We survey flooded mines whose drawings are lost and whose shafts divers can't enter. We need a compact, rounded underwater robot that maps them, built for our own research campaigns.

1. Access: pass a round opening of 1 m in any attitude. Weigh no more than 100 kg in air. Hang from our hoist's two-hook sling and stand unaided on a flat floor.
2. Water: work at 500 m in mine water that attacks bare metal and may be 1.5% denser than fresh water.
3. Endurance: eight hours on one charge at an average draw of 325 W. Recharge from our 24 V supply within 20 hours, without opening any pressure housing.
4. Movement: survey at 0.4 m/s, hold station and creep in every direction. Pitch 75° up or down for work in shafts, and hold that for hours without spending power on it.
5. Mapping: colour images and a range profile of the rock ahead, astern, above, below and on both sides, without turning the vehicle.
6. Instruments we own: a multibeam sonar looking ahead (185 mm across, 4.6 kg, four M6 threads on a 99 mm square); two scanning sonars; a velocity log looking down (112 mm across, 1.3 kg); and a hyperspectral camera, sub-bottom sonar, chemistry probe, magnetometer and water sampler, 1.8 kg together.
7. Safety: rise from 500 m without power, even after one seal has failed. One hand must be able to cut all power from outside.
8. Link: a single optical fibre, 3 mm over its sheath.
9. Quantity and cost: three a year. Aim for €60,000 each in materials, bought parts and outside work, without the instruments in item 6.
10. Maker: a small prototype workshop. Three vehicles won't pay for moulds or dies, and two technicians assemble with hand tools.

---

**What depth and floating do to the layout**

At 500 m the water presses with 4.9 MPa, and whatever sinks must be carried by foam. A litre of aluminium sinks with 1.7 kg and needs 2.4 litres of 300 kg/m³ foam to lift it. So I want little metal, and only where something must stay dry.

The obvious shape is one pressure sphere. To float 90 kg it would be about 556 mm across, and its wall, at 60 MPa, 4.9 × 278 / (2 × 60) = 11 mm. That is strong enough, but two such hemispheres need forming dies or very large blocks, every instrument pierces the hull, and one leak floods everything. I choose an open frame with separate small housings and give it its rounded shape with foam-filled fairings. The egg has half axes of 355 and 310 mm, cut flat at the sides and ends. Even at the tip of the nose guard this leaves 90 mm a side in a 1 m opening.

The frame is routed HDPE, 20 mm at the sides and 15 mm for ends and decks. It is lighter than water and doesn't corrode. The side plates run down into feet. Dowels place the decks, and each aft dowel stands in a slot, so that the pair needn't be a close distance apart.

**Dry room and energy**

The main housing is a 6061-T6 tube of 200 mm, lying across the centre. Its middle wall is 8.5 mm: 2 × 4.9 × 100² / (100² − 91.5²) = 60 MPa. The flats for connectors thin it locally to 6.5 mm, and to 5 mm over a 4 mm length below. The caps are 22 mm thick. As plates carried at a radius of 92 mm they see 1.24 × 4.9 × (92/22)² = 106 MPa, and their port holes and the shelf's blind seat can double that locally. That comes close to the yield, about 240 MPa, so this is the tightest place in the hull.

Eight hours at 325 W is 2,600 Wh. At 4.5 Ah each, 160 cells of the 21700 size would hold 2,592 Wh and be empty just before the eight hours are up. So I take 5 Ah cells of the same size: 160 × 3.6 × 5 = 2,880 Wh. In the main tube they would take three layers and about 215 mm more length: 547 mm, where the side flats are 494 mm apart. Changing them would also open the electronics. So they go into four upright packs of 14.4 V and 50 Ah in the frame's corners. Their 91 mm tubes with 3.5 mm walls see 66 MPa. Each pack slides out downward once the foam or trim plates under it, its plug and its latch are off. For charging they stay in: a socket on the starboard cap feeds a 3 A charger for each.

**Pitch without power**

Thrusters could hold the nose down, but against a low centre of gravity they would push for hours, eat into the 325 W and stir the silt. I move the weight instead. Four stainless sectors of 0.90 kg hang on a wheel round the main housing, with their centre of mass 118 mm from the axis. In air that is 4 × 0.90 × 9.81 × 0.118 = 4.2 N m, in water about 3.6. The rest of the vehicle must be trimmed to balance about its centre of buoyancy, so that it follows the weights.

A worm gear motor gives 3.5 N m at 10 rpm. Through 130 teeth on 24 this becomes 19 N m and 11° a second, over four times the load. The worm locks itself, so holding costs nothing. The wheel runs in the water on acetal bushes. Only the motor needs protection, in an oil-filled case with a bladder, so its lip seal carries no depth pressure. Two printed pans keep cables out of the weights' sweep.

**Thrust**

At 0.4 m/s, with 0.3 m² of front and a drag coefficient of 1, drag is 0.5 × 1000 × 0.4² × 0.3 = 24 N. Four T200 thrusters share that at 6 N each, where one is good for about 50 N ahead. They are flooded, so they have no shaft seal, and at this price I can't develop my own. Two more stand upright for heave. A tunnel for sideways thrust through the centre would take the main housing's place, so two thrusters sit to starboard instead, level and at 45°. Even astern, at about 40 N each, they give 2 × 40 × cos 45° = 57 N. All eight at full load would draw 192 A. Software holds their sum to 72 A, so only three can run flat out together.

**Seeing all round**

One camera and profiler on a pan-and-tilt head would need turning seals at 4.9 MPa and would see one side at a time. I use six fixed pairs, each a camera and a line laser behind its own glass dome. In a laser the whole rotating spindle stays dry inside the cup, so the only seals are static. A 40 mm frameless motor of 0.1 N m turns it directly at up to 120 rpm. It has two greased 6803 bearings and a capsule slip ring to overcome, which should take a small part of that. A ring encoder reads the angle, and one common pulse ties it to the camera shutters. The cup wall is 4 mm: 2 × 4.9 × 46² / (46² − 42²) = 59 MPa.

The multibeam fills the nose behind a scalloped guard. One scanning sonar stands on top, the other out of the stern. The velocity log looks down between the feet, and the belly float flares open round its face to keep its beams clear.

**Shells, foam and trim**

Moulded fairings are ruled out by cost: twelve different shapes would need twelve moulds for three vehicles. They are printed in PA12, mostly 1.6 mm thick, and sealed. Foam cores, milled to follow the shells, are bedded in epoxy so that no air is trapped. Seats and brackets are printed too, while the metal housings, cups and shafts are turned. Wet aluminium is hard anodised, and each main cap carries a magnesium anode.

The robot floats with 9.2 N to spare. At 500 m foam and housings lose 4.5 N, denser water returns 2 N, soaking takes 1.7 N and one flooded cup 2 N. That leaves 3 N. Under each pack is a station for 2 mm steel trim plates, each worth 0.9 N. Twenty more fit than the six it starts with, or 18 N, and water 1.5% denser asks for 89.7 × 0.015 × 9.81 = 13 N.

**Cables, assembly and service**

Twenty plug-in connectors stand on top of the main tube under the open deck, and eight sealed glands sit below. The pendulum goes onto the bare tube first, as the connectors would block its way. The electronics shelf is wired on the bench, slides in next and is plugged up from the open ends once the connectors are fitted; then the caps close. The side plates, with their thrusters and optics, close round the tube and the two decks. End plates follow, then side fairings and the outer thrusters, packs from below, and end fairings and nose guard last. To take off a main cap, the heave thruster's tail cone must come off first.

**Check against the brief**

1. Opening: met. It is 742 mm from nose guard to stern sonar, about 675 mm across service plug and cable loops, and 582 mm high, and no point lies over 410 mm from the centre. Mass: met as drawn, an estimated 88.8 kg where I allow 90, but open with the drop weight under 7, which brings it to 98 kg or more. Sling: met with upright legs, where two eyes rated 140 kg each carry 45 kg and their nuts press on the HDPE with 3 MPa, of about 25 at yield; slanted legs pull across the rings, which is to be tested. So the robot needs a spreader bar, rated 140 kg and not in the model yet, which hangs from the sling's hooks and drops two upright legs, 290 mm apart, to the eyes. They end in soft loops, as the fairing stands only 6 mm beside each ring. Standing: met, on feet that span 232 by 310 mm about the centre, with 20 mm under the lowest guards.
2. Depth: to be tested. Caps and the flats of the main tube need a proof test, and the foam is rated for 500 m with nothing beyond, so its maker must state where it crushes. Denser water: met by the trim plates. Corrosion: to be tested.
3. Endurance: not shown. 2,880 / 325 = 8.9 h, but that is with new cells run to empty. With a fifth kept in hand, where the robot turns back, it is 7.1 h. A fifth pack would need room and foam I don't have, so eight hours with that reserve take cells of 5.7 Ah, or your word that it may be spent. Cold and age take their share of the 8.9 h, so a timed discharge in cold water must still show the eight hours. Charging: 50 / 3 = 16.7 h, or 19 h with cells of 5.7 Ah, plus the final taper, to be timed; no housing is opened.
4. Speed: met on thrust; the average draw is to be tested. Station keeping and creeping: to be tested. Pitch: not shown in fresh water. The pendulum swings 86°, less about 1.5° of trim error, and the worm holds it. But at 75° it has only 3.6 × sin 11° = 0.7 N m left, which is used up if the rest's centre of mass lies 0.8 mm below its centre of buoyancy. That height must be set in the trim tank, with plates above as well as below. Missed in the densest water: there the 13 N of added trim plates hang about 0.2 m below the centre and pull back with up to 2.6 N m against the pendulum's 3.6, which leaves little over 50°. The surge thrusters must add the rest, and that costs power. To do without them, half the added plates must sit as far above the centre as the others hang below, so that their pulls cancel. A place for them on the crowded upper deck, clear of the pack valves, is still to be found.
5. Mapping: one pair faces each way, but the parts list must still call for colour cameras; coverage where views meet is to be tested.
6. Instruments: all carried. The magnetometer sits near packs and motors, so its readings must be corrected with the measured pack currents.
7. Rising without power: met by calculation if a laser or camera floods, but 3 N is thin and calls for care in the trim tank. The plates must also suit the lightest layer on the way up: trimmed for the densest water, the robot would stop below a fresh one. Missed if a pack or the main housing floods: a pack alone takes in over 0.5 litre, about 5.5 N against the 5 N at hand. A drop weight that lets go when power fails, and is pinned on deck, must outweigh the water the main housing takes in. Of the housing's 7.7 litres some 6 are free, which ask for about 7 kg of steel and, to carry it, 2.6 kg of foam. That makes 98 kg, and 100 with the plates for the densest water, so mass, room and pitch balance have to be worked out. Cut-off: met for everything that runs, as a quarter-turn magnet knob on the port cap opens the contactor; the pack leads up to it stay live. That misses "all power", so the knob must also switch off each pack at its protection board, which the model doesn't show.
8. Fibre: met, through one optical connector on top.
9. Three a year: met without tooling. The €60,000: not costed, so quotes must be gathered first; printed shells, bought thrusters and aluminium housings serve it.
10. Maker: met; no part needs a mould or die, and assembly is by screws, glue and hand tools.

The model below still lacks the spreader bar under 1, the upper trim plates I ask for under 4, the call for colour cameras under 5, and the pack switches and the drop weight under 7, which also leaves the mass under 1 open. I won't release it before all of these and the reserve under 3 are settled.

design.py (build123d, millimetres) builds the pieces and their assembly, and ends with product, the parts list, where each made piece names the folder of its shop programs. Its other words: bodies: what moves as one, the first standing still; joins: how the copies of a body hold; joints: a tree, each at 0 in the pose drawn; stops: copies that meet at the end of a range; couples: gears, screws, belts and cables; cables: drawn only; order: each copy with the way it comes from, and how far; show: about six seconds of the product at work; yearly: how many are made in a year; spec: the ratings, loads, sizes and flows of such a product; drives: what moves each axis; tools: tool points with their payload; balances: it walks, flies, swims or balances. Part 1 of 5:

FILE: design.py
"""A robot that maps flooded mines: x aft, y to starboard, z up, places measured from the centre of its egg."""

from collections import defaultdict, namedtuple
from functools import cache, partial
from math import acos, atan2, cos, degrees, hypot, pi, radians, sin, tan

from build123d import *


ALLOY, STAINLESS = "aluminium 6061-T6", "stainless steel 316"

# Egg and frame
EGG_A, EGG_R = 355, 310  # half length, radius
SIDE_FLAT, END_FLAT = 247, 318  # where the egg is cut flat
FOOT_Z = 285  # the centre above the floor
SIDE_IN, SIDE_T = 135, 20  # side plates
END_IN, PLATE_T = 207, 15  # end plates and decks
SIDE_OUT, END_OUT = SIDE_IN + SIDE_T, END_IN + PLATE_T
SIDE_TOP = 206
SIDE_OUTLINE = [(185, SIDE_TOP), (END_IN, 190), (END_IN, -190), (150, -230), (121, -FOOT_Z), (90, -FOOT_Z), (70, -250)]
END_OUTLINE = [(40, 190), (70, 172), (78, 145), (SIDE_OUT, 145), (SIDE_OUT, -150), (130, -182)]
STERN_WINDOW = (0, 11, 200, 178, 60)  # y, z, width, height, corner
UPPER_DECK, LOWER_DECK = 150, -160  # their inner faces
DECK_WINDOW = (81, 101, 38, 34, 8)  # x, y, length, width, corner; cable ways in the lower deck
DRIVE_WINDOW = (4, -25, 156, 90, 8)
PLUG_BAY, RISER_WINDOW = (7, SIDE_IN, 234, 134, 8), (113, 66, 22, 44, 8)  # the upper deck is open over the connectors
PACK_NOTCH = {-1: 108, 1: 72}  # by side, how far in the lower deck is open under the penetrators
DECK_SCREW_X, END_SCREW_Z, END_DECK_SCREW_Y = {1: 136, -1: 50}, (-130, -60, 60, 130), 58
DOWEL_D, DOWEL_L, DECK_DOWEL_X, END_DOWEL_Z = 6, 16, {1: 180, -1: 88}, -30  # they locate the plates on each other
DOWEL_SLOT = 8  # the aft dowel of each deck stands in a slot of this length, so the two needn't be a close distance apart
PEG_D, PEG_L = DOWEL_D - 0.2, 4  # printed on the seats of the optics
CABLE_SLOT, LEAD_HOLE = 12, 22  # a cable is laid into the one, and the other passes its plug
NOTCH_HOLE = (108, 24)  # x, z of the cable ways beside the housing lugs
SCIENCE_LEAD = (-112, 30)  # x, z where the magnetometer's plug passes the port plate; the probe's passes as far below to starboard
EYE_Y, EYE_NUT_Z = SIDE_IN + SIDE_T / 2, 178

# Fairings
WALL, CORE_GAP, CORE_FOOT, CORE_SINK = 1.6, 0.6, 4, 0.2  # the shell; the foam follows it, bedded all over in an epoxy filled to the density of water, stands on an upright foot and ends just inside its rim
CORE_INSET, CORE_SEAT = WALL + CORE_GAP, WALL + 0.1  # it seats on the inside of the flat, with a thin bond line
SEAM, LEVEL_GAP = 0.6, 3  # between the quarters; the forward level seam gapes
CUT_OUT_R, NOTCH = 101, (230, 64, 6)
GROOVE_R, GROOVE_TOE, GROOVE_RISE, GROOVE_FLOOR, GROOVE_BLEND = 51, 13, 3, SIDE_OUT + 3, 5
GROOVE_WALL = 1.8  # what the shell has more in the troughs, to bear their rounded lips
CHANNEL_R = 51
OPTIC_HOLE, SIDE_LASER_HOLE, LASER_BREAK = 95, (136, 112), 76  # x, length; where it breaks into the trough below
LASER_SILL = [(99, 203), (173, 177)]  # x, y: the floor of that break ends on this line, as thick as the shell, where it would run out to a feather edge
NOSE_HOLE, STERN_HOLE, PROBE_HOLE = 192, 176, 62
PANEL_SCREWS = {1: [(88, 124), (178, 40)], -1: [(68, -120), (178, -40)]}  # x, z in the upper and lower quarters
END_PANEL_SCREWS = {(-1, 1): [(-28, 102), (28, 102)], (-1, -1): [(0, -106)], (1, 1): [(-138, 95), (138, 95)], (1, -1): [(-138, -95), (138, -95)]}  # y, z by end and level
BROW_Z, BROW_BACK = 170, 9  # above this height the bow fairing's edge stands back from the frame
PANEL_SEAT, END_PANEL_SEAT, PANEL_SINK, PANEL_POST = 230, 279, 9.5, 15
THROAT = 15  # the width of the ribs that join the posts to the openings beside them

# Thrusters, to the sizes of the T200: z along the shaft toward the nose, 0 at the duct's lip, the foot toward -x
DUCT_R, DUCT_L, THROAT_R, HUB_R, PROP_R = 48.5, 44, 39.5, 19, 38
FOOT_X, FOOT_MID, FOOT_SQUARE, FOOT_L, FOOT_W = 50.5, 24, 19, 32, 28
ARM_END, ARM_W, ARM_DEPTH, ARM_SCREW_Z = 44, 7, 11, -6
BASE_TOP, NOSE_TIP, NOSE_SCREW_R, TAIL_CUP, TAIL_ROOT, TAIL_TIP, TAIL_SCREW_R = 9, 46, 12.5, -31, -42, -67, 10
STATOR_D, STATOR_END, LEAD_Z, PROP_TOP, PROP_END = 26, -20, 12.5, -0.5, -27.5
BLADES, BLADE_Z = 3, -20
BLADE_SECTIONS = [(17.2, 17, 2.4, 44), (24, 23, 2.1, 33), (31, 28, 1.8, 26), (39, 30, 1.5, 21)]  # radius, chord, thickness, angle
HEAVE_Z, SURGE_X, SURGE_Z, SWAY_X = 133, 163, 181, 205  # the feet on the side plates
SURGE_POCKET = (46, 31, 12)  # length, width, depth
BRACKET_W, BRACKET_FOOT = 30, 34
Bracket = namedtuple("Bracket", "height tilt start end screws")
HEAVE = Bracket(46.5, 0, -17, 17, [(-9, 0), (9, 0)])  # screwed from the open top bay, once the plugs there are pulled
SURGE = Bracket(12, -8, -21, 22, [(32, 23.5), (-36.5, -19)])  # screwed from outside by two ears, which lie beside the nose and the tail cone
SWAY = Bracket(40, 45, -30, 12, [(-19.5, -8), (-19.5, 8)])  # screwed from outside, beside the duct
SURGE_BAR, SWAY_GRIP = (14, 7), 22  # width and thickness of the bar that carries the ears; the height of the sway screws' seats
SURGE_HUMP = [(165, SIDE_TOP), (150, SIDE_TOP + 11), (112, SIDE_TOP + 11), (97, SIDE_TOP)]  # the side plate rises behind the fairing for the upper ear

# Lasers and cameras: z outward, 0 at the back of the cup
CUP_R, CUP_BORE_R, CUP_FLOOR, CUP_BOSS_R, CUP_BOSS = 46, 31.5, 10, 29.8, 2
LASER_L, CAMERA_L = 62, 42
CUP_RELIEF_R, CUP_RELIEF_Z, CUP_RIM, CUP_HAUNCH = 42, 13, 8, 20  # only a laser's cup is relieved, below a cone that props the dome's seat: at 500 m the glass has under 5 MPa of tension
CUP_SEAM, SEAM_BREAK = (CUP_R - 0.5, 43.5, 44.5), 0.3  # the line round a laser's cup: root radius and ends; the chamfer on its edges
DOME_R, DOME_WALL, DOME_FLANGE_R, DOME_FLANGE, DOME_RISE = 35.5, 4.5, 38.5, 5, -6  # its wall stands on the cup's rim, so the water compresses the glass
DOME_SEAL = (70, 2, 2.8, 1.55)  # O-ring bore and cord, groove width and depth
BEZEL_SCREW_R, BEZEL_T, BEZEL_H, BEZEL_BORE_R, BEZEL_SEAT_R = 42.2, 7.5, 12, 31.5, 34.6
BEZEL_SCREWS, GUARD_SCREWS, BEZEL_SINK = 12, 4, (6, 2.5)  # every other screw of a bezel is sunk: diameter and depth
PETALS, PETAL_T = (26, 17), 4.5  # heights of the two pairs
MOUNT_R, INNER_SCREW_R, SEAT_BORE_R = 37, 27.5, 30
CAMERA_SEAT, LASER_SEAT, LASER_LEAN, WEDGE_PILOT = 34, 24, 15, 26
SEAT_VENT = (3, 1.5)  # width and depth of the grooves under a seat, which let the air out
BELLY_SEAT, BELLY_SINK = 14, 6  # the belly camera stands low and the belly laser is let into the deck: their guards clear the floor by 20
SIDE_WEDGE, TOP_WEDGE, CAMERA_WEDGE = 63, 42, 24
TOP_LASER_WAY, TOP_CAMERA_WAY = -45, 180  # where their cables leave the wedges
END_LASER_Z, SIDE_LASER, TOP_LASER_X = 160, (144, -85), 168
END_CAMERA, SIDE_CAMERA, TOP_CAMERA = (-80, -128), (-170, -96), (-160, 80)
BELLY_X = 118  # the belly laser aft and the belly camera ahead stand between the feet, where the packs pass them
MOTOR_D, MOTOR_Z, MOTOR_STACK, MOTOR_GAP_D = 40, 24, 8, 25.5  # frameless motor 40 x 8
BEARING_BORE, BEARING_D, BEARING_W, BEARING_Z = 17, 26, 5, 38  # 6803
BEARING_RIB_D, BEARING_RIB_W = 23.6, 1  # the rib between the outer rings locates the spindle both ways
CARRIER_R, CARRIER_FLANGE_R, CARRIER_FLANGE, CARRIER_TOP, SLIP_Z, SLIP_L = 23, 31.4, 3, 60, 16, 25
SLIP_D, SLIP_FLANGE_D, SLIP_PLATE_R, SLIP_PLATE_T, GROMMET = 12.4, 24, 21, 2, (5, 3.5, 4)
SPINDLE_FOOT, SPINDLE_COLLAR_R, SPINDLE_TOP, DIODE_D, DIODE_Z = 20, 9.75, 70, 9, 52
ENCODER_D, ENCODER_BORE, ENCODER_DISC_Z, ENCODER_Z, ENCODER_T, ENCODER_WAY = 32, 16, 50.5, 53, 4, 225  # ring encoder 32 x 16
CARRIER_NOTCH = (10, 9)  # width and height of the leads' way at the carrier's foot
LAMP_R, LAMP_BORE_R, LAMP_SCREW_R, LAMP_LEAD_R, BOARD_T, SPACER = 31, 9, 19.5, 25.3, 1.6, 8
LAMP_PLUGS, PIN_PITCH = {"supply": 90, "slip ring": 140, "encoder": 195, "scanner motor": 270}, 2.5  # their angles, under the board

# Main housing: z along the tube
TUBE_R, SPIGOT_R, SEAL_R, LAND_R, TUBE_HALF = 100, 96, 87.5, 87, 166
TUBE_LEAD_IN = (88.6, 3)  # the mouth is wider than the fitted O-rings and slopes at 20 degrees
SUMP_R, SUMP_HALF, LEAK_TAPE = 91.5, 74, (12, 1, 100)  # the bore is widest in the middle, where water gathers on the tape: width, thickness, half angle
SHELF_STOP = (78, 140, 145)  # a flange in the port end: its radius and faces
PORT_FLAT, PORT_ANGLES, PORT_ROWS = 98, (-36, -18, 0, 18, 36), (84, 118)  # connectors on five flats on top, 31 apart and more
KEEL_FLAT, KEEL_X, KEEL_ROWS = 96.5, 15, (90, 119)  # penetrators on the flat below
KEY_START, FLAT_START = 15, 70  # where the top flat begins, and the others
CAP_FLANGE, CAP_PLUG, CAP_RECESS_R, CAP_RECESS, CAP_SCREW_R, CAP_SCREWS = 12, 16, 78, 6, 92, 6
PLUG_PLAY = 0.2  # on the diameter of every cap as turned; the anodising leaves 0.14, more than cap and bore stray together
CAP_SEAL = (170, 3, 4, 2.35, (-6.5, -12.5))  # O-ring bore and cord, groove width, depth and places
CAP_PORTS = {"service": (62, 6), "laser": (40, 56), "camera": (-12, -52), "spare": (-44, -46), "first": (-35, 23), "second": (-25, 2), "switch": (-8, 52), "vent": (-54, 42)}
CAP_BLANKS, CAP_ANODE = [(60, 37), (38, 33), (36, 8), (38, -19), (-4, 19), (-50, -14)], (60, -24)
LUG_X, LUG_W, LUG_BODY, LUG_REACH, LUG_LIP, LUG_SCREW_Y = 106, 28, (-8, 9), 20, 8, 8
PLUG_D, PLUG_L, PLUG_THREAD, ELBOW_H, ELBOW_Z, ELBOW_REACH = 15, 18, 10, 14, 8, 16  # M10 penetrators
CONNECTOR_THREAD, CONNECTOR_AF, CONNECTOR_D, CONNECTOR_L = 12, 19, 21, 55  # wet-mate connectors, mated
PACK_GLAND_THREAD, PACK_GLAND_AF, PACK_GLAND_L, PACK_CABLE, PACK_CORE = 14, 19, 26, 11, 4.2  # for two cores of 6 mm2 and the gauge's pair
SLEEVE_PLUG_L, SERVICE_PLUG_L, DUMMY_PLUG_L = 75, 160, 118

# Electronics shelf: its edges lie against the tube's lands in heat-conducting grease
SHELF_W, SHELF_T, SHELF_END, SHELF_SCREW_X = 173.6, 6, 146, 82.5
SHELF_NOTCH, SHELF_SEAT, TONGUE_W = (67, -18, 66), (12, 6), 10.2  # the leads' way: x and its ends; the hole in the cap, and the tongue that rests in it
SHELF_TAB, TAB_X, TAB_END = 40, 35, 155  # a tab at each end holds a socket in the mouth of the tube
Module = namedtuple("Module", "length width height side angle places")  # side: 1 on the shelf, -1 under it; at angle 0 the ears lie along x
MODULES = {"Computer": Module(100, 100, 38, -1, 90, [(0, -78)]),
           "Network switch": Module(100, 56, 18, 1, 0, [(0, -110)]),
           "Fibre converter": Module(60, 28, 18, 1, 0, [(0, -65)]),
           "Cap socket": Module(20, 10, 18, 1, 0, [(-side * TAB_X, side * (TAB_END - 5.5)) for side in (-1, 1)]),
           "Inertial unit": Module(32, 28, 14, -1, 90, [(68, -46)]),
           "Contactor": Module(42, 38, 44, -1, 90, [(0, 17)]),
           "Converter": Module(74, 30, 13, -1, 90, [(-52, 31), (52, 31)]),
           "Fuse block": Module(84, 44, 32, 1, 90, [(-44, 8), (44, 8)]),
           "Ideal diode": Module(44, 26, 14, -1, 90, [(x, y) for x in (-68, 68) for y in (-106, 112)])}
EAR, EAR_W, EAR_T = 10, 12, 3
CHARGE_FUSE = (12, 6, 14)
CONTROLLER, CONTROLLER_X, CONTROLLER_Y = (17, 32, 7), 72, (-124, -84, 84, 124)
POWER_PLUGS = {"supply": (0, 14), "computer": (-19.5, -14), "network switch": (-6.5, -14), "fibre converter": (6.5, -14), "trigger board": (19.5, -14)}
CHARGE_PLUGS, CHARGE_INLET = [(x, -17) for x in (-33, -11, 11, 33)], (0, 17)
OPTIC_NAMES = ("port", "bow", "belly", "top", "stern", "starboard")
TRIGGER_PLUGS = {"laser supply": (-51, 15), "supply": (-51, -8), "pendulum motor": (51, -8), "computer": (51, -22), "read head": (-22, -32), "leak tape": (-38, -32), "fore bus": (-51, -22), "aft bus": (38, -32),
                 **{name + " laser": (x, 28) for name, x in zip(OPTIC_NAMES, range(-38, 44, 16))}, **{name + " camera": (x, -32) for name, x in zip(OPTIC_NAMES, range(-10, 31, 8))}}
BUS_Y, BUS_BLOCK, BUS_BAR, BUS_SCREW_Y, BLOCK_SCREW_Y = 8, (24, 104, 10), (18, 84, 3), 36, 47
Board = namedtuple("Board", "x y side length width")
BOARDS = {"Power board": Board(0, 73, -1, 70, 44), "Charge board": Board(0, 121, -1, 100, 44), "Trigger board": Board(0, 104, 1, 116, 78)}
BOARD_MARGIN = 4.5

# Pendulum, on the main tube
GEAR_MODULE, WHEEL_TEETH, PINION_TEETH, GEAR_W, BACKLASH = 2, 130, 24, 12, 0.15
GEAR_CENTRES, PINION_ANGLE = GEAR_MODULE * (WHEEL_TEETH + PINION_TEETH) / 2, 5 * 360 / WHEEL_TEETH
PINION_X, PINION_Z = GEAR_CENTRES * sin(radians(PINION_ANGLE)), GEAR_CENTRES * cos(radians(PINION_ANGLE))
WHEEL_BORE_R, BUSH_FLANGE_R, COLLAR_Y, COLLAR_T, COLLAR_R, STOP_R = 104, 108, KEY_START, 8, 109, 126
WEIGHT_R, WEIGHT_ANGLE, WEIGHT_T, WEIGHT_BOLT_R, WEIGHT_BOLT_ANGLES = (112, 149), 45, 15, 121, (-30, 20)  # the screws are sunk, and those of the two sides miss each other
GUARD_GAP, GUARD_T, GUARD_ANGLE, GUARD_POST = 2.5, 2.5, 144, (116, 40, 11)  # the guard's room round the weights, its wall and half angle; radius, angle from the top and diameter of its posts
GUARD_HOLES = (6, 18, 16)  # they flood it, and pass no cable: diameter, pitch in degrees and count
SWING, STOP, READER_R, COLLAR_SCREW_ANGLE = 86, 88, 117.5, 70
GEARBOX, GEARBOX_END, GEARBOX_HOLES, CAN_D, CAN_L, OUTPUT_D, OUTPUT_L = (58, 40, 33), 18, (48, 30), 31.5, 52, 8, 25
CASE_X, CASE_ROOM, CASE_WALL, CASE_FLOOR, GASKET_T, GASKET_SET = -41, (126, 46, 35), 10, 6, 1, 0.8
CASE_SCREWS, CASE_PORTS = (-102, -41, 20), {"plug": -96, "bladder": 12}
LIP_SEAL, PINION_HUB_R, PINION_SCREW_Z, BONDED_SEAL = (OUTPUT_D, 22, 7), 10, 11.3, (7, 4.5, 1)

# Battery packs: z up, 0 at the lower face
PACK_X, PACK_Y, PACK_R, PACK_BORE_R, PACK_SEAL_R = 150, 89, 45.5, 42, 42.25
PACK_L, PACK_FLANGE, PACK_PLUG, PACK_RECESS_R, PACK_RECESS = 335, 4, 20, 35, 12
PACK_SEAL = (81, 2, 2.6, 1.55, (-13.3, -17.3))
PACK_RELIEF_R, PACK_RELIEF = 42.9, 8  # round the screw holes the bore is wider than the fitted O-rings, which pass untouched
PACK_SCREWS, PACK_SCREW_Z, PACK_PORT, VALVE_D, VALVE_H = 6, 5.5, 16, 22, 14
CELL_D, CELL_L, CELL_LAYERS, CELL_PLATE, CELL_LEAD_X = 21.5, 70.5, 4, 0.4, -27  # the largest size of a 21700 cell
RETURN_R, RETURN_D = 37.6, 3.4  # four leads of 2.5 mm2 bring the current back round the cells, so that a pack has next to no field outside
CELL_RING_R, CELL_STEP, INNER_CELLS = 30.3, 41.6, (9.6, -11.95)  # the closest packing of ten
CELL_SLEEVE, CELL_INSULATOR = (41.5, 41.1), 1  # outer and inner radius of the shrink sleeve; the fibre disc at each end
CELL_PADS, CELL_PAD_ANGLE = 3, 12  # strips of foam on the sleeve bed it in the tube, and leave the gas a way to the valve
POWER_PLUG_D, POWER_PLUG_H, POWER_PLUG_Z, POWER_PLUG_REACH = 28, 34, 20, 60
LATCH, LATCH_BLOCK, LATCH_AT, LATCH_SCREW_Y = (45, 32, 8), 16, (95, 66), 9

# Sonars, science units and floats
MULTIBEAM_R, MULTIBEAM_HEAD_R, MULTIBEAM_BODY, MULTIBEAM_L, MULTIBEAM_SCREW, MULTIBEAM_PLUG_Z, MULTIBEAM_PLUG_L = 92.5, 88, 101, 122, 49.5, 45, 30
PROJECTOR_SCREWS = [(-31, y) for y in (-36, 0, 36)] + [(x, y) for x in (16, 36) for y in (-21, 25)]
NOSE_GUARD_R, NOSE_GUARD_RIM, NOSE_GUARD_SCREW_Z = 95, 118, 110
NOSE_LOBES = [(32, 150), (128, 124), (180, 124), (232, 124), (292, 166), (348, 175)]  # angle from starboard, reach from the bow plate
SONAR_R, SONAR_L, CAN_SCREW_R, END_PROBE = 28, 79, 20, (95, -152)
SONAR_SEAT, SONAR_PLUG_X = 44, -14  # the stern sonar's head stands clear of the egg, so it sweeps all round
TOP_SONAR, SONAR_LEAN, PEDESTAL_H, PEDESTAL_PILOT = (-151, -104), 12, 44, 21
LOG_R, LOG_L, LOG_SCREW_R, LOG_SEAT = 56, 85, 42, 4  # on its seat, the log's face ends level with the guards beside it
LOG_FLARE = 20  # the belly float opens at 45 degrees from the rim of that face, whose beams lean 34
SCIENCE_R, SCIENCE_L, SCIENCE_AT, SIDE_PLUG, SCIENCE_TURN = 27, 72, (29, -80), (8, 14), 15
SAMPLER, SAMPLER_Z, SAMPLER_SCREW, MAGNETOMETER_Z = (76, 120, 40), -55, 40, 108
Float = namedtuple("Float", "x y length width height screws sink", defaults=(0,))
TOP_FLOAT = Float(-4, 0, 208, 132, 54, [(-92, 10), (60, 44)])
FLOAT_POCKET, FLOAT_POCKET_DEPTH = (*DRIVE_WINDOW[:4], 9), 20  # it runs out to port, so no air stays in it
BELLY_FLOAT = Float(0, 0, 164, 264, 88, [(-70, -64), (70, 62)])  # y toward port
BELLY_POCKETS, BELLY_POCKET_DEPTH = [(0, -120, 200, 50, 9), (0, -80, 44, 60, 9), (0, 105, 200, 66, 9)], 37  # for the cables
CORNER_FLOAT = Float(144.5, 67, 121, 132, 70, [(LATCH_AT[0], LATCH_AT[1] + s * LATCH_SCREW_Y) for s in (-1, 1)], 10)  # under the packs
CORNER_CUT, CORNER_POCKET_DEPTH = 38, 28  # it is cut back to the egg
SADDLE_FLOAT = Float(68, -88, 72, 104, 85, [(88, -112)])  # under the main tube; y is up
STERN_FLOAT = Float(0, 8, 84, 244, 47, [(0, -98), (0, 113)])
BOW_FLOAT = Float(0, -137.5, 80, 41, 78, [(s * 20, -137.5) for s in (-1, 1)])  # under the sampler
POST_FLOAT, POST_Z, POST_CORNER = Float(188.5, 0, 37, 306, 46, [(190, -90), (190, 90)], 37), -5, 4  # in the frame's corners, behind the packs; y is up
WASHER_SINK = 16

# The four green cables from the bow are tied in a bundle over the top float
BUNDLE_AT, BUNDLE_WAY, BUNDLE_W, TIE_PITCH = (-126, -38, 224), (6, 0, 1), 15.6, 78
TIE_W, TIE_T, TIE_HEAD, TIE_TAIL = 4.8, 1.2, (6, 5, 8), 28

# Trim: it floats level with 9.2 N to spare. At 500 m foam and housings have lost 4.5 N, and the denser water gives back 2 N; what 0.3% of the sealed foam
# and 1% of the nylon soak up costs 1.7 N, and a flooded cup 2 N. With the 3 N that are left it still rises without power
TRIM_T, TRIM_PLATES = 2, {(-1, -1): 1, (-1, 1): 0, (1, -1): 4, (1, 1): 1}  # by end and side: under each pack is a station, where plates of 0.9 N are added or taken off in the tank
LIGHT_CORNER = (1, -1)  # sonar and sway thrusters weigh at the bow and to starboard, so this corner has no floats

# Screws: pitch, clearance hole, counterbore
PITCH = {2.5: 0.45, 3: 0.5, 4: 0.7, 5: 0.8, 6: 1, 8: 1.25, 10: 1.5, 12: 1.5, 14: 1.5, 16: 1.5}
CLEAR = {3: 3.4, 4: 4.5, 4.2: 4.5, 5: 5.5, 6: 6.6, 8: 9}
SINK = {3: 6.5, 4: 8, 4.2: 9, 5: PANEL_SINK, 6: 13}
PILOT = {4.2: 3.3}
X, Y, Z = Vector(1, 0, 0), Vector(0, 1, 0), Vector(0, 0, 1)
BOTH, LOW = (-1, 1), (Align.CENTER, Align.CENTER, Align.MIN)


# ---------------------------------------------------------------- features

def at(origin, z_dir, x_dir=None):
    return Plane(origin=origin, x_dir=x_dir, z_dir=z_dir).location


def spot(frame, point=(0, 0, 0)):
    return (frame * Pos(point)).position


def heading(frame, direction=Z):
    return spot(frame, direction) - frame.position


def polar(r, angle, z=0):
    return Vector(r * cos(radians(angle)), r * sin(radians(angle)), z)


Bore = namedtuple("Bore", "at along d depth tap blind sink sink_depth cone", defaults=(False, False, 0, 0, False))


def plain(mouth, along, d, depth, blind=False):
    return Bore(Vector(mouth), along, d, depth, blind=blind)


def clear(mouth, along, screw, depth, sink=0):
    return Bore(Vector(mouth), along, CLEAR[screw], depth, sink=SINK[screw] if sink else 0, sink_depth=sink)


def tapped(mouth, along, screw, depth, blind=True):
    return Bore(Vector(mouth), along, screw, depth, tap=True, blind=blind)


def seen_from(frame, bores):
    """Bores of a part that stands at frame, in the coordinates of what carries it."""
    return [b._replace(at=spot(frame, b.at), along=heading(frame, b.along)) for b in bores]


def cutter(b):
    """The room of one bore; a blind thread is drilled two pitches deeper and ends in the drill's point."""
    r, drill = b.d / 2, (b.d - PITCH[b.d]) / 2 if b.tap else b.d / 2
    points = [(0, -1), (b.sink / 2 or r, -1)]
    if b.sink:
        points += [(b.sink / 2, 0), (r, b.sink / 2 - r)] if b.cone else [(b.sink / 2, b.sink_depth), (r, b.sink_depth)]
    if not b.blind:
        points += [(r, b.depth + 1), (0, b.depth + 1)]
    else:
        end = b.depth + 2 * PITCH[b.d] if b.tap else b.depth
        points += [(r, b.depth), (drill, b.depth)] * b.tap + [(drill, end), (0, end + drill / tan(radians(59)))]
    return Solid.revolve(Face(Wire.make_polygon([(p, 0, q) for p, q in points])), 360, Axis.Z).moved(at(b.at, b.along))


def drill(bores):
    add([cutter(b) for b in bores], mode=Mode.SUBTRACT)


def threads(bores):
    return [{"male": False, "d": b.d, "pitch": PITCH[b.d], "from": list(b.at), "to": list(b.at + b.along * b.depth)} for b in bores if b.tap]


def half_section(outside, inside=()):
    """The section of a turned piece; both lists are (r, z) from its lower end to its upper."""
    inside = inside or [(0, outside[0][1]), (0, outside[-1][1])]
    with BuildSketch(Plane.XZ) as section:
        Polygon(*outside, *inside[::-1], align=None)
    return section.sketch


def band(outer_r, inner_r, z0, z1):
    return half_section([(outer_r, z0), (outer_r, z1)], [(inner_r, z0), (inner_r, z1)])


def slot(a, b, width):
    with BuildSketch() as outline:
        SlotCenterPoint(((a[0] + b[0]) / 2, (a[1] + b[1]) / 2), b, width)
    return outline.sketch


def sector(inner_r, outer_r, middle, half):
    with BuildSketch() as outline:
        with BuildLine():
            inner, outer = (CenterArc((0, 0), r, middle - half, 2 * half) for r in (inner_r, outer_r))
            Line(inner @ 0, outer @ 0)
            Line(inner @ 1, outer @ 1)
        make_face()
    return outline.sketch


def window(x, y, length, width, corner):
    with BuildSketch() as outline:
        with Locations((x, y)):
            RectangleRounded(length, width, corner)
    return outline.sketch


def side_plane(y):
    """Sketch coordinates are x and z."""
    return Plane.XZ.offset(-y)


def end_plane(x):
    """Sketch coordinates are y and z."""
    return Plane.YZ.offset(x)


# ---------------------------------------------------------------- where things stand (side: -1 port, 1 starboard; end: -1 bow, 1 stern)

ACROSS, PENDULUM = at((0, 0, 0), -Y, X), at((0, 0, 0), Y, -X)  # the main housing, and the pendulum on it, whose drive lies to port against the sway thrusters
DECK_TOP, DECK_BOTTOM = UPPER_DECK + PLATE_T, LOWER_DECK - PLATE_T
DECK_MIDDLE = {1: UPPER_DECK + PLATE_T / 2, -1: LOWER_DECK - PLATE_T / 2}
PACK_FOOT = UPPER_DECK - PACK_L
LATCH_H = DECK_BOTTOM - PACK_FOOT + LATCH[2]
PACK_AIM = degrees(atan2(KEEL_ROWS[1] - PACK_Y, PACK_X - KEEL_X))  # each pack's plug points at its penetrator
DRIVE = PENDULUM * Pos(PINION_X, PINION_Z, -COLLAR_Y - COLLAR_T)
MULTIBEAM = at((-END_OUT, 0, 0), -X, Y)
SAMPLER_PLACE = at((-END_IN, 0, SAMPLER_Z), X, Y)
BOW_FLOAT_PLACE = at((-END_IN, 0, 0), X, Y)
MAGNETOMETER_PLACE = at((-END_IN, 0, MAGNETOMETER_Z), X, Z)
LOG_PLACE = at((0, 0, DECK_BOTTOM), -Z, Y)
VELOCITY_LOG = LOG_PLACE * Pos(0, 0, LOG_SEAT)
PEDESTAL = at((*TOP_SONAR, DECK_TOP), Z, -X)
ON_PEDESTAL = Pos(0, 0, PEDESTAL_H) * Rot(0, SONAR_LEAN, 0) * Rot(0, 0, 180)
TOP_CAMERA_SEAT, BELLY_CAMERA_SEAT = at((*TOP_CAMERA, DECK_TOP), Z, -X), at((-BELLY_X, 0, DECK_BOTTOM), -Z, X)
TOP_LASER_SEAT, BELLY_LASER_SEAT = at((TOP_LASER_X, 0, DECK_TOP), Z, -X), at((BELLY_X, 0, DECK_BOTTOM + BELLY_SINK), -Z, X)
TOP_FLOAT_PLACE, BELLY_FLOAT_PLACE, STERN_FLOAT_PLACE = Pos(0, 0, DECK_TOP), at((0, 0, DECK_BOTTOM), -Z, X), at((END_IN, 0, 0), -X, -Y)


def heave_foot(side):
    return at((0, side * SIDE_OUT, HEAVE_Z), side * Y, Z)


def surge_foot(side, level):
    return at((SURGE_X, side * (SIDE_OUT - SURGE_POCKET[2]), level * SURGE_Z), side * Y, -X)


def sway_foot(end):
    return at((end * SWAY_X, SIDE_OUT, 0), Y, end * X)


def on_bracket(bracket):
    """The thruster in its bracket's coordinates."""
    return Pos(0, 0, bracket.height) * Rot(0, bracket.tilt, 0) * at((FOOT_MID, 0, FOOT_X), X, Z)


def on_wedge(height):
    return Pos(0, 0, height) * Rot(0, LASER_LEAN, 0)


def side_laser_seat(side):
    return at((SIDE_LASER[0], side * SIDE_OUT, SIDE_LASER[1]), side * Y, -X)


def side_camera_seat(side):
    return at((SIDE_CAMERA[0], side * SIDE_OUT, SIDE_CAMERA[1]), side * Y, X)


def end_laser_seat(end):
    return at((end * END_OUT, 0, END_LASER_Z), end * X, Z)


def end_camera_seat(end):
    return at((end * END_OUT, *END_CAMERA), end * X, Y)


def end_probe_place(end):
    return at((end * END_OUT, *END_PROBE), end * X, (0, -3, 2))


def science_place(end):
    return at((end * SCIENCE_AT[0], SCIENCE_AT[1], DECK_BOTTOM), -Z, polar(1, -90 + end * (90 - SCIENCE_TURN)))


def lug_place(side, end):
    return at((end * LUG_X, side * SIDE_OUT, 0), side * Y, -end * X)


def saddle_place(side, end):
    return at((0, side * SIDE_IN, 0), -side * Y, end * X)


def post_place(side, end):
    return saddle_place(side, end) * Pos(0, side * end * POST_Z, 0)


def cap_place(side):
    return at((0, side * TUBE_HALF, 0), side * Y, -side * X)


def through_plate(points, screw, thickness, sink=0):
    """Screws that come through a plate from behind, into what stands on it at z = 0."""
    return [clear((x, y, -thickness), Z, screw, thickness, sink) for x, y in points]


def latch_place(end, side):
    return at((end * LATCH_AT[0], side * LATCH_AT[1], DECK_BOTTOM), -Z, end * X)


def peg_holes(points):
    return [plain((x, y, 0), -Z, DOWEL_D, PEG_L + 1, blind=True) for x, y in points]


SEAT_PEGS, WEDGE_PEGS = [(-WEDGE_PILOT, s * WEDGE_PILOT) for s in BOTH], [tuple(polar(MOUNT_R, a))[:2] for a in (-30, 150)]
WEDGE_PILOTS = [*SEAT_PEGS, (MOUNT_R, 0)]


def seat_bolts(thickness):
    return through_plate([(0, s * MOUNT_R) for s in BOTH], 4, thickness, max(thickness - 10, 0))


def seat_bores(thickness):
    return seat_bolts(thickness) + peg_holes(SEAT_PEGS)


def wedge_bolts(thickness):
    return through_plate(WEDGE_PILOTS, 4.2, thickness, 5)


def wedge_bores(thickness):
    return wedge_bolts(thickness) + peg_holes(WEDGE_PEGS)


def pedestal_bolts():
    return through_plate([(s * PEDESTAL_PILOT, 0) for s in BOTH], 4.2, PLATE_T, 5)


def heave_bolts():
    return through_plate(HEAVE.screws, 4.2, SIDE_T, 5)


def surge_bolts(hand):
    """hand: side times level; the front ear lies further from the level seam."""
    return [clear((x, hand * y, SURGE_BAR[1]), -Z, 4, SURGE_BAR[1]) for x, y in SURGE.screws]


def sway_bolts():
    top = SWAY.height + 12
    return [clear((x, y, top), -Z, 4, top, top - SWAY_GRIP) for x, y in SWAY.screws]


def insert_bores(bolts, thickness):
    """For the inserts that take a bracket's screws."""
    return [plain((b.at.X, b.at.Y, 0), -Z, 5, thickness) for b in bolts]


def surge_bar(hand, width):
    return slot(*[(x, hand * y) for x, y in SURGE.screws], width)


def surge_bar_on_plate(level, width, beyond=0):
    """The same in x and z, drawn on past the aft ear."""
    front, aft = (spot(surge_foot(1, level), b.at) for b in surge_bolts(level))
    aft += (aft - front).normalized() * beyond
    return slot((front.X, front.Z), (aft.X, aft.Z), width)


def can_bolts(radius=CAN_SCREW_R):
    return through_plate([(0, s * radius) for s in BOTH], 4, PLATE_T, 5)


def multibeam_bolts():
    return through_plate([(a * MULTIBEAM_SCREW, b * MULTIBEAM_SCREW) for a in BOTH for b in BOTH], 6, PLATE_T)


def float_threads(size, thickness=PLATE_T):
    return [tapped((x, y, 0), -Z, 5, thickness, blind=False) for x, y in size.screws]


def saddle(side, end):
    """Two of the four are turned over."""
    return SADDLE_FLOAT._replace(screws=[(x, side * end * y) for x, y in SADDLE_FLOAT.screws])


# ---------------------------------------------------------------- frame

def deck_bolts(side, level):
    return [clear((e * DECK_SCREW_X[level], side * SIDE_OUT, DECK_MIDDLE[level]), -side * Y, 6, SIDE_T, 8) for e in BOTH]


def deck_dowels(side, level):
    """The middle of the fore dowel and of the aft one; z points into the side plate."""
    return [at((e * DECK_DOWEL_X[level], side * SIDE_IN, DECK_MIDDLE[level]), side * Y) for e in BOTH]


def dowel_slots(side):
    """In a side plate's inner face, along x, for the aft dowel of each deck."""
    with BuildSketch(side_plane(side * SIDE_IN)) as slots:
        with Locations(*[(DECK_DOWEL_X[level], DECK_MIDDLE[level]) for level in BOTH]):
            SlotOverall(DOWEL_SLOT, DOWEL_D)
    return slots.sketch


def end_dowel(side, end):
    return at((end * END_IN, side * EYE_Y, END_DOWEL_Z), end * X)


def dowel_holes(places, way):
    return [plain(p.position, heading(p, way), DOWEL_D, DOWEL_L / 2, blind=True) for p in places]


def end_bolts(end):
    points = [(s * (SIDE_IN + SIDE_T / 2), z) for s in BOTH for z in END_SCREW_Z]
    points += [(s * END_DECK_SCREW_Y, UPPER_DECK + PLATE_T / 2) for s in BOTH] + [(0, LOWER_DECK - PLATE_T / 2)]
    return [clear((end * END_OUT, y, z), -end * X, 6, PLATE_T, 8) for y, z in points]


def edge_threads(bolts, depth):
    return [tapped(b.at + b.along * b.depth, b.along, 6, depth) for b in bolts]


def side_plate_bores(side):
    bores = deck_bolts(side, 1) + deck_bolts(side, -1)
    bores += edge_threads([b for e in BOTH for b in end_bolts(e) if side * b.at.Y > SIDE_IN], 19)
    bores += [tapped((e * x, side * SIDE_OUT, z), -side * Y, 5, SIDE_T, blind=False) for e in BOTH for level in BOTH for x, z in PANEL_SCREWS[level]]
    bores += [tapped((e * LUG_X, side * SIDE_OUT, s * LUG_SCREW_Y), -side * Y, 5, SIDE_T, blind=False) for e in BOTH for s in BOTH]
    bores += dowel_holes([deck_dowels(side, level)[0] for level in BOTH], Z) + dowel_holes([end_dowel(side, e) for e in BOTH], -Z)
    bores += seen_from(side_laser_seat(side), wedge_bores(SIDE_T)) + seen_from(side_camera_seat(side), seat_bores(SIDE_T))
    bores += seen_from(heave_foot(side), heave_bolts())
    bores += [b for end in BOTH for b in seen_from(saddle_place(side, end), float_threads(saddle(side, end), SIDE_T))]
    bores += [b for end in BOTH if (end, side) != LIGHT_CORNER for b in seen_from(post_place(side, end), float_threads(POST_FLOAT, SIDE_T))]
    bores += [b for level in BOTH for b in seen_from(surge_foot(side, level), insert_bores(surge_bolts(side * level), SIDE_T - SURGE_POCKET[2]))]
    bores += [b for end in BOTH if side > 0 for b in seen_from(sway_foot(end), insert_bores(sway_bolts(), SIDE_T))]
    return bores + [plain((0, side * SIDE_OUT, EYE_NUT_Z), -side * Y, 12.2, SIDE_T), plain((0, side * EYE_Y, SIDE_TOP), -Z, CLEAR[8], 42, blind=True)]


HEAVE_LEAD, SURGE_LEAD = (-28, 139), (104, SURGE_Z)  # x, z where the thrusters' cables pass the side plate


def side_plate_outline(side):
    x, z = NOTCH_HOLE
    ways = [slot((x, -z), SIDE_LASER, CABLE_SLOT), slot((-x, -z), SIDE_CAMERA, CABLE_SLOT)]
    ways += [slot((e * x, z), (e * (SWAY_X - 12), z), CABLE_SLOT) for e in BOTH if side > 0]
    with BuildSketch(side_plane(side * SIDE_IN)) as outline:
        Polygon(*[(-x, z) for x, z in SIDE_OUTLINE], *SIDE_OUTLINE[::-1], *SURGE_HUMP, align=None)
        fillet(outline.vertices(), 8)
        Circle(SPIGOT_R + 0.2, mode=Mode.SUBTRACT)
        add(ways, mode=Mode.SUBTRACT)
        with Locations(HEAVE_LEAD, SURGE_LEAD, (SURGE_LEAD[0], -SURGE_LEAD[1]), (SCIENCE_LEAD[0], -side * SCIENCE_LEAD[1])):
            Circle(LEAD_HOLE / 2, mode=Mode.SUBTRACT)
    return outline.sketch


def surge_pockets(side):
    """For each bracket's body, and for its bar, whose groove runs out aft."""
    shapes = [shape for level in BOTH for shape in (window(SURGE_X, level * SURGE_Z, *SURGE_POCKET[:2], 4.5), surge_bar_on_plate(level, SURGE_BAR[0] + 1, SURGE_BAR[0]))]
    return [side_plane(side * SIDE_OUT) * shape.face() for shape in shapes]


def side_plate(side):
    with BuildPart() as plate:
        extrude(side_plate_outline(side), amount=SIDE_T, dir=side * Y)
        for pocket in surge_pockets(side):
            extrude(pocket, amount=SURGE_POCKET[2], dir=-side * Y, mode=Mode.SUBTRACT)
        extrude(dowel_slots(side), amount=DOWEL_L / 2, dir=side * Y, mode=Mode.SUBTRACT)
        drill(side_plate_bores(side))
    return plate.part


def make_port_plate():
    return side_plate(-1)


def make_starboard_plate():
    return side_plate(1)


def sampler_bolts():
    return through_plate([(0, s * SAMPLER_SCREW) for s in BOTH], 4, PLATE_T, 5)


def end_plate_bores(end):
    bores = end_bolts(end) + [tapped((end * END_OUT, y, z), -end * X, 5, PLATE_T, blind=False) for level in BOTH for y, z in END_PANEL_SCREWS[end, level]]
    bores += seen_from(end_laser_seat(end), seat_bores(PLATE_T)) + seen_from(end_camera_seat(end), seat_bores(PLATE_T)) + seen_from(end_probe_place(end), can_bolts())
    bores += dowel_holes([end_dowel(s, end) for s in BOTH], Z)
    if end > 0:
        return bores + seen_from(STERN_FLOAT_PLACE, float_threads(STERN_FLOAT))
    return bores + seen_from(MULTIBEAM, multibeam_bolts()) + seen_from(SAMPLER_PLACE, sampler_bolts()) + seen_from(MAGNETOMETER_PLACE, can_bolts(14)) + seen_from(BOW_FLOAT_PLACE, float_threads(BOW_FLOAT))


def end_plate_outline(end):
    probe_way = spot(end_probe_place(end), (50, 0, 0))
    ways = [slot(END_CAMERA, (END_CAMERA[0] + 38, END_CAMERA[1]), LEAD_HOLE), slot(END_PROBE, (probe_way.Y, probe_way.Z), LEAD_HOLE)]
    ways += [window(*STERN_WINDOW) if end > 0 else slot((0, MULTIBEAM_PLUG_Z - 2), (0, MULTIBEAM_PLUG_Z + 2), 30)]
    with BuildSketch(end_plane(end * END_IN)) as outline:
        Polygon(*[(-y, z) for y, z in END_OUTLINE], *END_OUTLINE[::-1], align=None)
        fillet(outline.vertices(), 8)
        add(ways, mode=Mode.SUBTRACT)
        with Locations((0, END_LASER_Z)):
            Circle(CABLE_SLOT, mode=Mode.SUBTRACT)
    return outline.sketch


def end_plate(end):
    with BuildPart() as plate:
        extrude(end_plate_outline(end), amount=PLATE_T, dir=end * X)
        drill(end_plate_bores(end))
    return plate.part


def make_bow_plate():
    return end_plate(-1)


def make_stern_plate():
    return end_plate(1)


BELLY_DOWEL = plain((MOUNT_R, 0, BELLY_SINK - PLATE_T), Z, DOWEL_D - 0.1, PLATE_T - BELLY_SINK)  # pressed in, it clocks the belly laser
LATCH_INSERTS = [plain((0, s * LATCH_SCREW_Y, 0), -Z, 6, PLATE_T) for s in BOTH]


def deck_bores(level):
    bores = edge_threads([b for s in BOTH for b in deck_bolts(s, level)], 19) + dowel_holes([p for s in BOTH for p in deck_dowels(s, level)], -Z)
    bores += edge_threads([b for e in BOTH for b in end_bolts(e) if abs(b.at.Y) < SIDE_IN and level * b.at.Z > 0], 19)
    if level > 0:
        bores += seen_from(TOP_CAMERA_SEAT, wedge_bores(PLATE_T)) + seen_from(TOP_LASER_SEAT, wedge_bores(PLATE_T)) + seen_from(PEDESTAL, pedestal_bolts())
        bores += [plain((e * PACK_X, s * PACK_Y, DECK_TOP), -Z, VALVE_D + 1, PLATE_T) for e in BOTH for s in BOTH]  # each pack's valve centres it and blows off upward
        return bores + seen_from(TOP_FLOAT_PLACE, float_threads(TOP_FLOAT))
    bores += seen_from(BELLY_CAMERA_SEAT, seat_bores(PLATE_T)) + seen_from(BELLY_LASER_SEAT, [*seat_bolts(PLATE_T - BELLY_SINK), BELLY_DOWEL]) + seen_from(LOG_PLACE, can_bolts(LOG_SCREW_R))
    bores += [b for e in BOTH for b in seen_from(science_place(e), can_bolts())] + seen_from(BELLY_FLOAT_PLACE, float_threads(BELLY_FLOAT))
    return bores + [b for e in BOTH for s in BOTH for b in seen_from(latch_place(e, s), LATCH_INSERTS)]

def deck_outline(level):
    if level > 0:
        ways = [window(x, s * y, *size) for x, y, *size in (PLUG_BAY, RISER_WINDOW) for s in BOTH]
        ways += [window(*DRIVE_WINDOW), window(-END_IN, -2, 164, 60, 8), slot((END_IN, 0), (END_IN - 50, 0), 24)]
    else:
        x, y, *size = DECK_WINDOW
        ways = [window(e * x, s * y, *size) for e in BOTH for s in BOTH] + [window(0, s * SIDE_IN, 54, 2 * (SIDE_IN - PACK_NOTCH[s]), 8) for s in BOTH]
        ways += [slot((e * PACK_X, s * PACK_Y), (e * PACK_X, s * 2 * PACK_Y), 2 * PACK_R + 0.6) for e in BOTH for s in BOTH]
        ways += [slot((-BELLY_X, 0), (-BELLY_X - 12, 0), LEAD_HOLE)]
    with BuildSketch(Plane.XY.offset(UPPER_DECK if level > 0 else DECK_BOTTOM)) as outline:
        Rectangle(2 * END_IN, 2 * SIDE_IN)
        add(ways, mode=Mode.SUBTRACT)
        if level < 0:
            with Locations((BELLY_X, 0)):
                Circle(SEAT_BORE_R, mode=Mode.SUBTRACT)
    return outline.sketch


def belly_laser_pocket():
    with BuildSketch(Plane.XY.offset(DECK_BOTTOM)) as pocket:
        with Locations((BELLY_X, 0)):
            Circle(CUP_R + 0.4)
    return pocket.sketch


def deck(level):
    with BuildPart() as plate:
        extrude(deck_outline(level), amount=PLATE_T)
        if level < 0:
            extrude(belly_laser_pocket(), amount=BELLY_SINK, mode=Mode.SUBTRACT)
        drill(deck_bores(level))
    return plate.part


def make_upper_deck():
    return deck(1)


def make_lower_deck():
    return deck(-1)


def make_lifting_eye():  # the ring of DIN 580 M8, on a long shank
    with BuildPart() as eye:
        revolve(half_section([(3.3, -40), (4, -39.3), (4, 0), (9.5, 0), (9.5, 3), (2.5, 6)]), Axis.Z)
        with Locations((0, 0, 18)):
            Torus(14, 4, rotation=(90, 0, 0))
    return eye.part


def make_cross_dowel():
    with BuildPart() as nut:
        Cylinder(6, 18, rotation=(90, 0, 0))
        Cylinder(4, 12, mode=Mode.SUBTRACT)
    return nut.part


# ---------------------------------------------------------------- fairings and foam

@cache
def egg(inset):
    with BuildPart() as body:
        with BuildSketch(Plane.XZ.rotated((-20, 0, 0))):
            Ellipse(EGG_A - inset, EGG_R - inset)
            Rectangle(4 * EGG_A, 2 * EGG_R, align=(Align.CENTER, Align.MIN), mode=Mode.SUBTRACT)
        revolve(axis=Axis.X)
    return body.part


def block(x0, x1, y0, y1, z0, z1):
    (x0, x1), (y0, y1), (z0, z1) = sorted((x0, x1)), sorted((y0, y1)), sorted((z0, z1))
    return Solid.make_box(x1 - x0, y1 - y0, z1 - z0, Plane(origin=(x0, y0, z0)))


def surge_groove(inset):
    """The trough that leads water to a surge thruster: open to the side, running out toward the bow."""
    duct = spot(surge_foot(1, 1) * on_bracket(SURGE), (0, 0, -DUCT_L / 2))
    ahead = Vector(-1, tan(radians(GROOVE_TOE)), tan(radians(GROOVE_RISE))).normalized()
    with BuildPart() as groove:
        with BuildSketch(Plane(origin=duct, z_dir=ahead, x_dir=Y - ahead * ahead.Y)):
            SlotCenterPoint((50, 0), (0, 0), 2 * (GROOVE_R + inset))
        extrude(amount=EGG_A + 100, both=True)
        split(bisect_by=Plane(origin=(0, GROOVE_FLOOR - 2 * inset, 0), z_dir=Y))
    return groove.part


@cache
def grooved_side(inset):
    """The upper half of the starboard side; the other three are its mirror images."""
    with BuildPart() as body:
        add(egg(inset))
        add(block(-EGG_A, EGG_A, SIDE_OUT - bool(inset), SIDE_FLAT - min(inset, CORE_SEAT), 0, EGG_R), mode=Mode.INTERSECT)
        add(surge_groove(inset + GROOVE_WALL * bool(inset)), mode=Mode.SUBTRACT)
        if not inset:
            fillet(body.edges(Select.NEW).filter_by(lambda e: (e @ 0.5).Y > GROOVE_FLOOR + 1), GROOVE_BLEND)
    return body.part


def sway_groove(end, inset):
    with BuildPart() as groove:
        with BuildSketch(Plane(sway_foot(end) * on_bracket(SWAY))):
            SlotCenterPoint((30, 0), (0, 0), 2 * (GROOVE_R + inset))
        extrude(amount=EGG_A / 2, both=True)
    return groove.part


def quarter_seams(side, end, level):
    return end * SEAM / 2, level * (LEVEL_GAP if end < 0 else SEAM) / 2


def side_hull(side, end, level, inset):
    """A quarter of a side fairing, before its openings; with an inset, the room inside it."""
    x0, z0 = quarter_seams(side, end, level)
    channel = spot(heave_foot(side) * on_bracket(HEAVE))
    with BuildPart() as body:
        add(grooved_side(inset))
        for plane in [Plane.XZ] * (side < 0) + [Plane.XY] * (level < 0):
            mirror(about=plane, mode=Mode.REPLACE)
        add(block(x0 + end * inset, end * EGG_A, -EGG_R, EGG_R, z0 + level * inset, level * EGG_R), mode=Mode.INTERSECT)
        if side > 0:
            add(sway_groove(end, inset), mode=Mode.SUBTRACT)
        with Locations((0, channel.Y, 0)):
            Cylinder(CHANNEL_R + inset, 2 * EGG_R, mode=Mode.SUBTRACT)
    return body.part


def side_throats(side, end, level, inset):
    """Where only a thin edge of foam would stand between two openings, the shell is solid."""
    (inner, (x, z)), width = PANEL_SCREWS[level], THROAT + 2 * inset
    throats = [slot((end * x, z), (end * (x + 8), z / 2), width)] * (side > 0)
    if end > 0 < level:
        return throats + [window(0, HEAVE_Z + 34, 53 + 2 * inset, 59 + 2 * inset, 8 + inset), slot(inner, SURGE_LEAD, width)]
    if end > 0:
        return throats + [slot((0, 0), SIDE_LASER, width + THROAT + 4), window(SIDE_LASER_HOLE[0], SIDE_LASER[1] - 35, LASER_BREAK + 2 * inset, 31 + 2 * inset, 7 + inset)]
    return throats + [slot((-x, z), SIDE_CAMERA, width)] * (level < 0)


def side_openings(side, end, level, inset):
    with BuildSketch(side_plane(0)) as openings:
        Circle(CUT_OUT_R + inset)
        RectangleRounded(NOTCH[0] + 2 * inset, NOTCH[1] + 2 * inset, NOTCH[2] + inset)
        if level > 0:
            with Locations((0, HEAVE_Z + 6)):  # the heave bracket and its cable
                RectangleRounded((36 if end > 0 else 64) + 2 * inset, 54 + 2 * inset, 6 + inset)
        elif end > 0:
            with Locations((SIDE_LASER_HOLE[0], SIDE_LASER[1])):
                SlotOverall(SIDE_LASER_HOLE[1] + 2 * inset, OPTIC_HOLE + 2 * inset)
                RectangleRounded(LASER_BREAK + 2 * inset, OPTIC_HOLE / 2 + 2 + inset, 6 + inset, align=(Align.CENTER, Align.MAX))
        else:
            with Locations(SIDE_CAMERA):
                Circle(OPTIC_HOLE / 2 + inset)
        if end > 0:
            with Locations((SURGE_X + 3, level * SURGE_Z)):
                RectangleRounded(54 + 2 * inset, 38 + 2 * inset, 6 + inset)
            add(surge_bar_on_plate(level, SURGE_BAR[0] + 2 + 2 * inset))
            with Locations((SURGE_LEAD[0], level * SURGE_LEAD[1])):
                Circle(LEAD_HOLE / 2 + inset)
        if side > 0:
            with Locations((end * (SWAY_X + 4), 0)):
                RectangleRounded(74 + 2 * inset, 60 + 2 * inset, 6 + inset)
        for throat in side_throats(side, end, level, inset) if inset else []:
            add(throat)
    return openings.sketch


def panel_bolts(side, end, level):
    return [clear((end * x, side * SIDE_FLAT, z), -side * Y, 5, SIDE_FLAT - SIDE_OUT, SIDE_FLAT - PANEL_SEAT) for x, z in PANEL_SCREWS[level]]


def sill_cut(side):
    """What lies outboard of the sill under a side laser."""
    with BuildPart() as cut:
        with BuildSketch(Plane.XY.offset(SIDE_LASER[1] - OPTIC_HOLE / 2)):
            Polygon(*[(x, side * y) for x, y in LASER_SILL], *[(x, side * EGG_R) for x, _ in LASER_SILL[::-1]], align=None)
        extrude(amount=GROOVE_BLEND + WALL, both=True)
    return cut.part


Panel = namedtuple("Panel", "hull openings outward bolts base foot")


def side_panel(side, end, level):
    return Panel(partial(side_hull, side, end, level), partial(side_openings, side, end, level), side * Y, panel_bolts(side, end, level), SIDE_OUT, CORE_FOOT)


def end_hull(end, level, inset):  # half of an end fairing, which is printed in two and glued at the level seam
    with BuildPart() as body:
        add(egg(inset))
        add(block(end * (END_OUT - bool(inset)), end * (END_FLAT - min(inset, CORE_SEAT)), inset + SEAM - SIDE_OUT, SIDE_OUT - SEAM - inset, level * inset, level * EGG_R), mode=Mode.INTERSECT)
        add(sway_groove(end, inset), mode=Mode.SUBTRACT)
        if end < 0 < level and not inset:
            add(block(0, -END_OUT - BROW_BACK, -EGG_R, EGG_R, BROW_Z, EGG_R), mode=Mode.SUBTRACT)
    return body.part


def end_openings(end, inset):
    with BuildSketch(end_plane(0)) as openings:
        Circle((STERN_HOLE if end > 0 else NOSE_HOLE) / 2 + inset)
        with Locations((0, END_LASER_Z), END_CAMERA):
            Circle(OPTIC_HOLE / 2 + inset)
        with Locations(END_PROBE):
            Circle(PROBE_HOLE / 2 + inset)
        if inset:  # no thin foam stands round the camera, or between the sonar and its neighbours: the shell is solid there
            with Locations(END_CAMERA):
                Circle(OPTIC_HOLE / 2 + inset + 1.6)
            for point in [END_CAMERA, *END_PANEL_SCREWS[end, 1], *END_PANEL_SCREWS[end, -1]] * (end < 0):
                add(slot((0, 0), point, (2 * THROAT + 4 if point == END_CAMERA else THROAT) + 2 * inset))
    return openings.sketch


def end_panel_bolts(end, level):
    return [clear((end * END_FLAT, y, z), -end * X, 5, END_FLAT - END_OUT, END_FLAT - END_PANEL_SEAT) for y, z in END_PANEL_SCREWS[end, level]]


def end_panel(end, level):
    foot = BROW_BACK + 1 if end < 0 < level else CORE_FOOT  # the foam stays behind the bow's brow
    return Panel(partial(end_hull, end, level), partial(end_openings, end), end * X, end_panel_bolts(end, level), END_OUT, foot)


def panel_posts(panel, inset):
    return [b._replace(d=PANEL_POST + 2 * (inset - WALL), sink=0) for b in panel.bolts]


def panel_room(panel, inset, sink):
    """What lies further inside a fairing than inset, down to sink above the frame."""
    shoulder = Plane(origin=panel.outward * (panel.base + panel.foot), z_dir=panel.outward)
    with BuildPart() as room:
        add(panel.hull(inset))
        split(bisect_by=shoulder)
        extrude(room.faces().filter_by(shoulder).group_by(Axis(shoulder.origin, shoulder.z_dir))[0], amount=panel.foot - sink)
        extrude(panel.openings(inset), amount=EGG_A, dir=panel.outward, mode=Mode.SUBTRACT)
        drill(panel_posts(panel, inset))
    return room.solids().sort_by(SortBy.VOLUME)[-1]


def fairing_shell(panel, *cuts):
    """Open toward the frame, with a wall round each opening and a post round each screw. It is hollow only where its foam lies, so no air stays in it."""
    room = panel_room(panel, WALL, -1)
    with BuildPart() as shell:
        add(panel.hull(0))
        extrude(panel.openings(0), amount=EGG_A, dir=panel.outward, mode=Mode.SUBTRACT)
        for cut in (room, *cuts):
            add(cut, mode=Mode.SUBTRACT)
        drill(panel.bolts)
    return shell.part


def foam(panel):
    return panel_room(panel, CORE_INSET, CORE_SINK)


def float_bolts(size):
    return [Bore(Vector(x, y, size.height), -Z, CLEAR[6], size.height, sink=WASHER_SINK * bool(size.sink), sink_depth=size.sink) for x, y in size.screws]


def float_outline(size):
    return window(size.x, size.y, size.length, size.width, 16)


def belly_outline():
    """Round the velocity log, and clear of the optics and the science units."""
    with BuildSketch() as outline:
        Rectangle(BELLY_FLOAT.length, BELLY_FLOAT.width)
        with Locations(*[(e * BELLY_X, 0) for e in BOTH]):
            Circle(CUP_R + 2, mode=Mode.SUBTRACT)
        Circle(LOG_R + 1, mode=Mode.SUBTRACT)
        add(slot(*[(e * SCIENCE_AT[0], -SCIENCE_AT[1]) for e in BOTH], 2 * SCIENCE_R + 4), mode=Mode.SUBTRACT)
        fillet(outline.vertices().filter_by(lambda v: abs(v.X) > BELLY_X - CUP_R), 8.5)
    return outline.sketch


def corner_outline(hand, inboard=CORNER_FLOAT.y - CORNER_FLOAT.width / 2):
    """Seen from below, and clear of the belly's optics; hand: 1 for port aft and starboard fore, else -1."""
    x, y, length, width = CORNER_FLOAT[:4]
    x0, x1, y1 = x - length / 2, x + length / 2, y + width / 2
    with BuildSketch() as outline:
        Polygon(*[(p, hand * q) for p, q in ((x0, inboard), (x1, inboard), (x1, y1 - CORNER_CUT), (x1 - CORNER_CUT, y1), (x0, y1))][::hand], align=None)
        with Locations((BELLY_X, 0)):
            Circle(CUP_R + 2, mode=Mode.SUBTRACT)
        fillet(outline.vertices(), 6)
    return outline.sketch


def corner_pocket(hand):
    way = polar(POWER_PLUG_REACH + 14, 180 - hand * PACK_AIM)
    return slot((PACK_X, hand * PACK_Y), (PACK_X + way.X, hand * PACK_Y + way.Y), POWER_PLUG_D + 4)


def corner(hand):
    return CORNER_FLOAT._replace(screws=[(x, hand * y) for x, y in CORNER_FLOAT.screws])


def saddle_outline():
    with BuildSketch() as outline:
        with Locations(SADDLE_FLOAT[:2]):
            Rectangle(*SADDLE_FLOAT[2:4])
        Circle(TUBE_R + 1, mode=Mode.SUBTRACT)
        fillet(outline.vertices(), 4)
    return outline.sketch


def float_block(size, outline, pockets=(), depth=0):
    with BuildPart() as body:
        extrude(outline, amount=size.height)
        for pocket in pockets:
            extrude(pocket, amount=depth, mode=Mode.SUBTRACT)
        drill(float_bolts(size))
    return body.part


def make_top_float():  # hollowed for the pendulum drive
    return float_block(TOP_FLOAT, float_outline(TOP_FLOAT), [window(*FLOAT_POCKET)], FLOAT_POCKET_DEPTH)
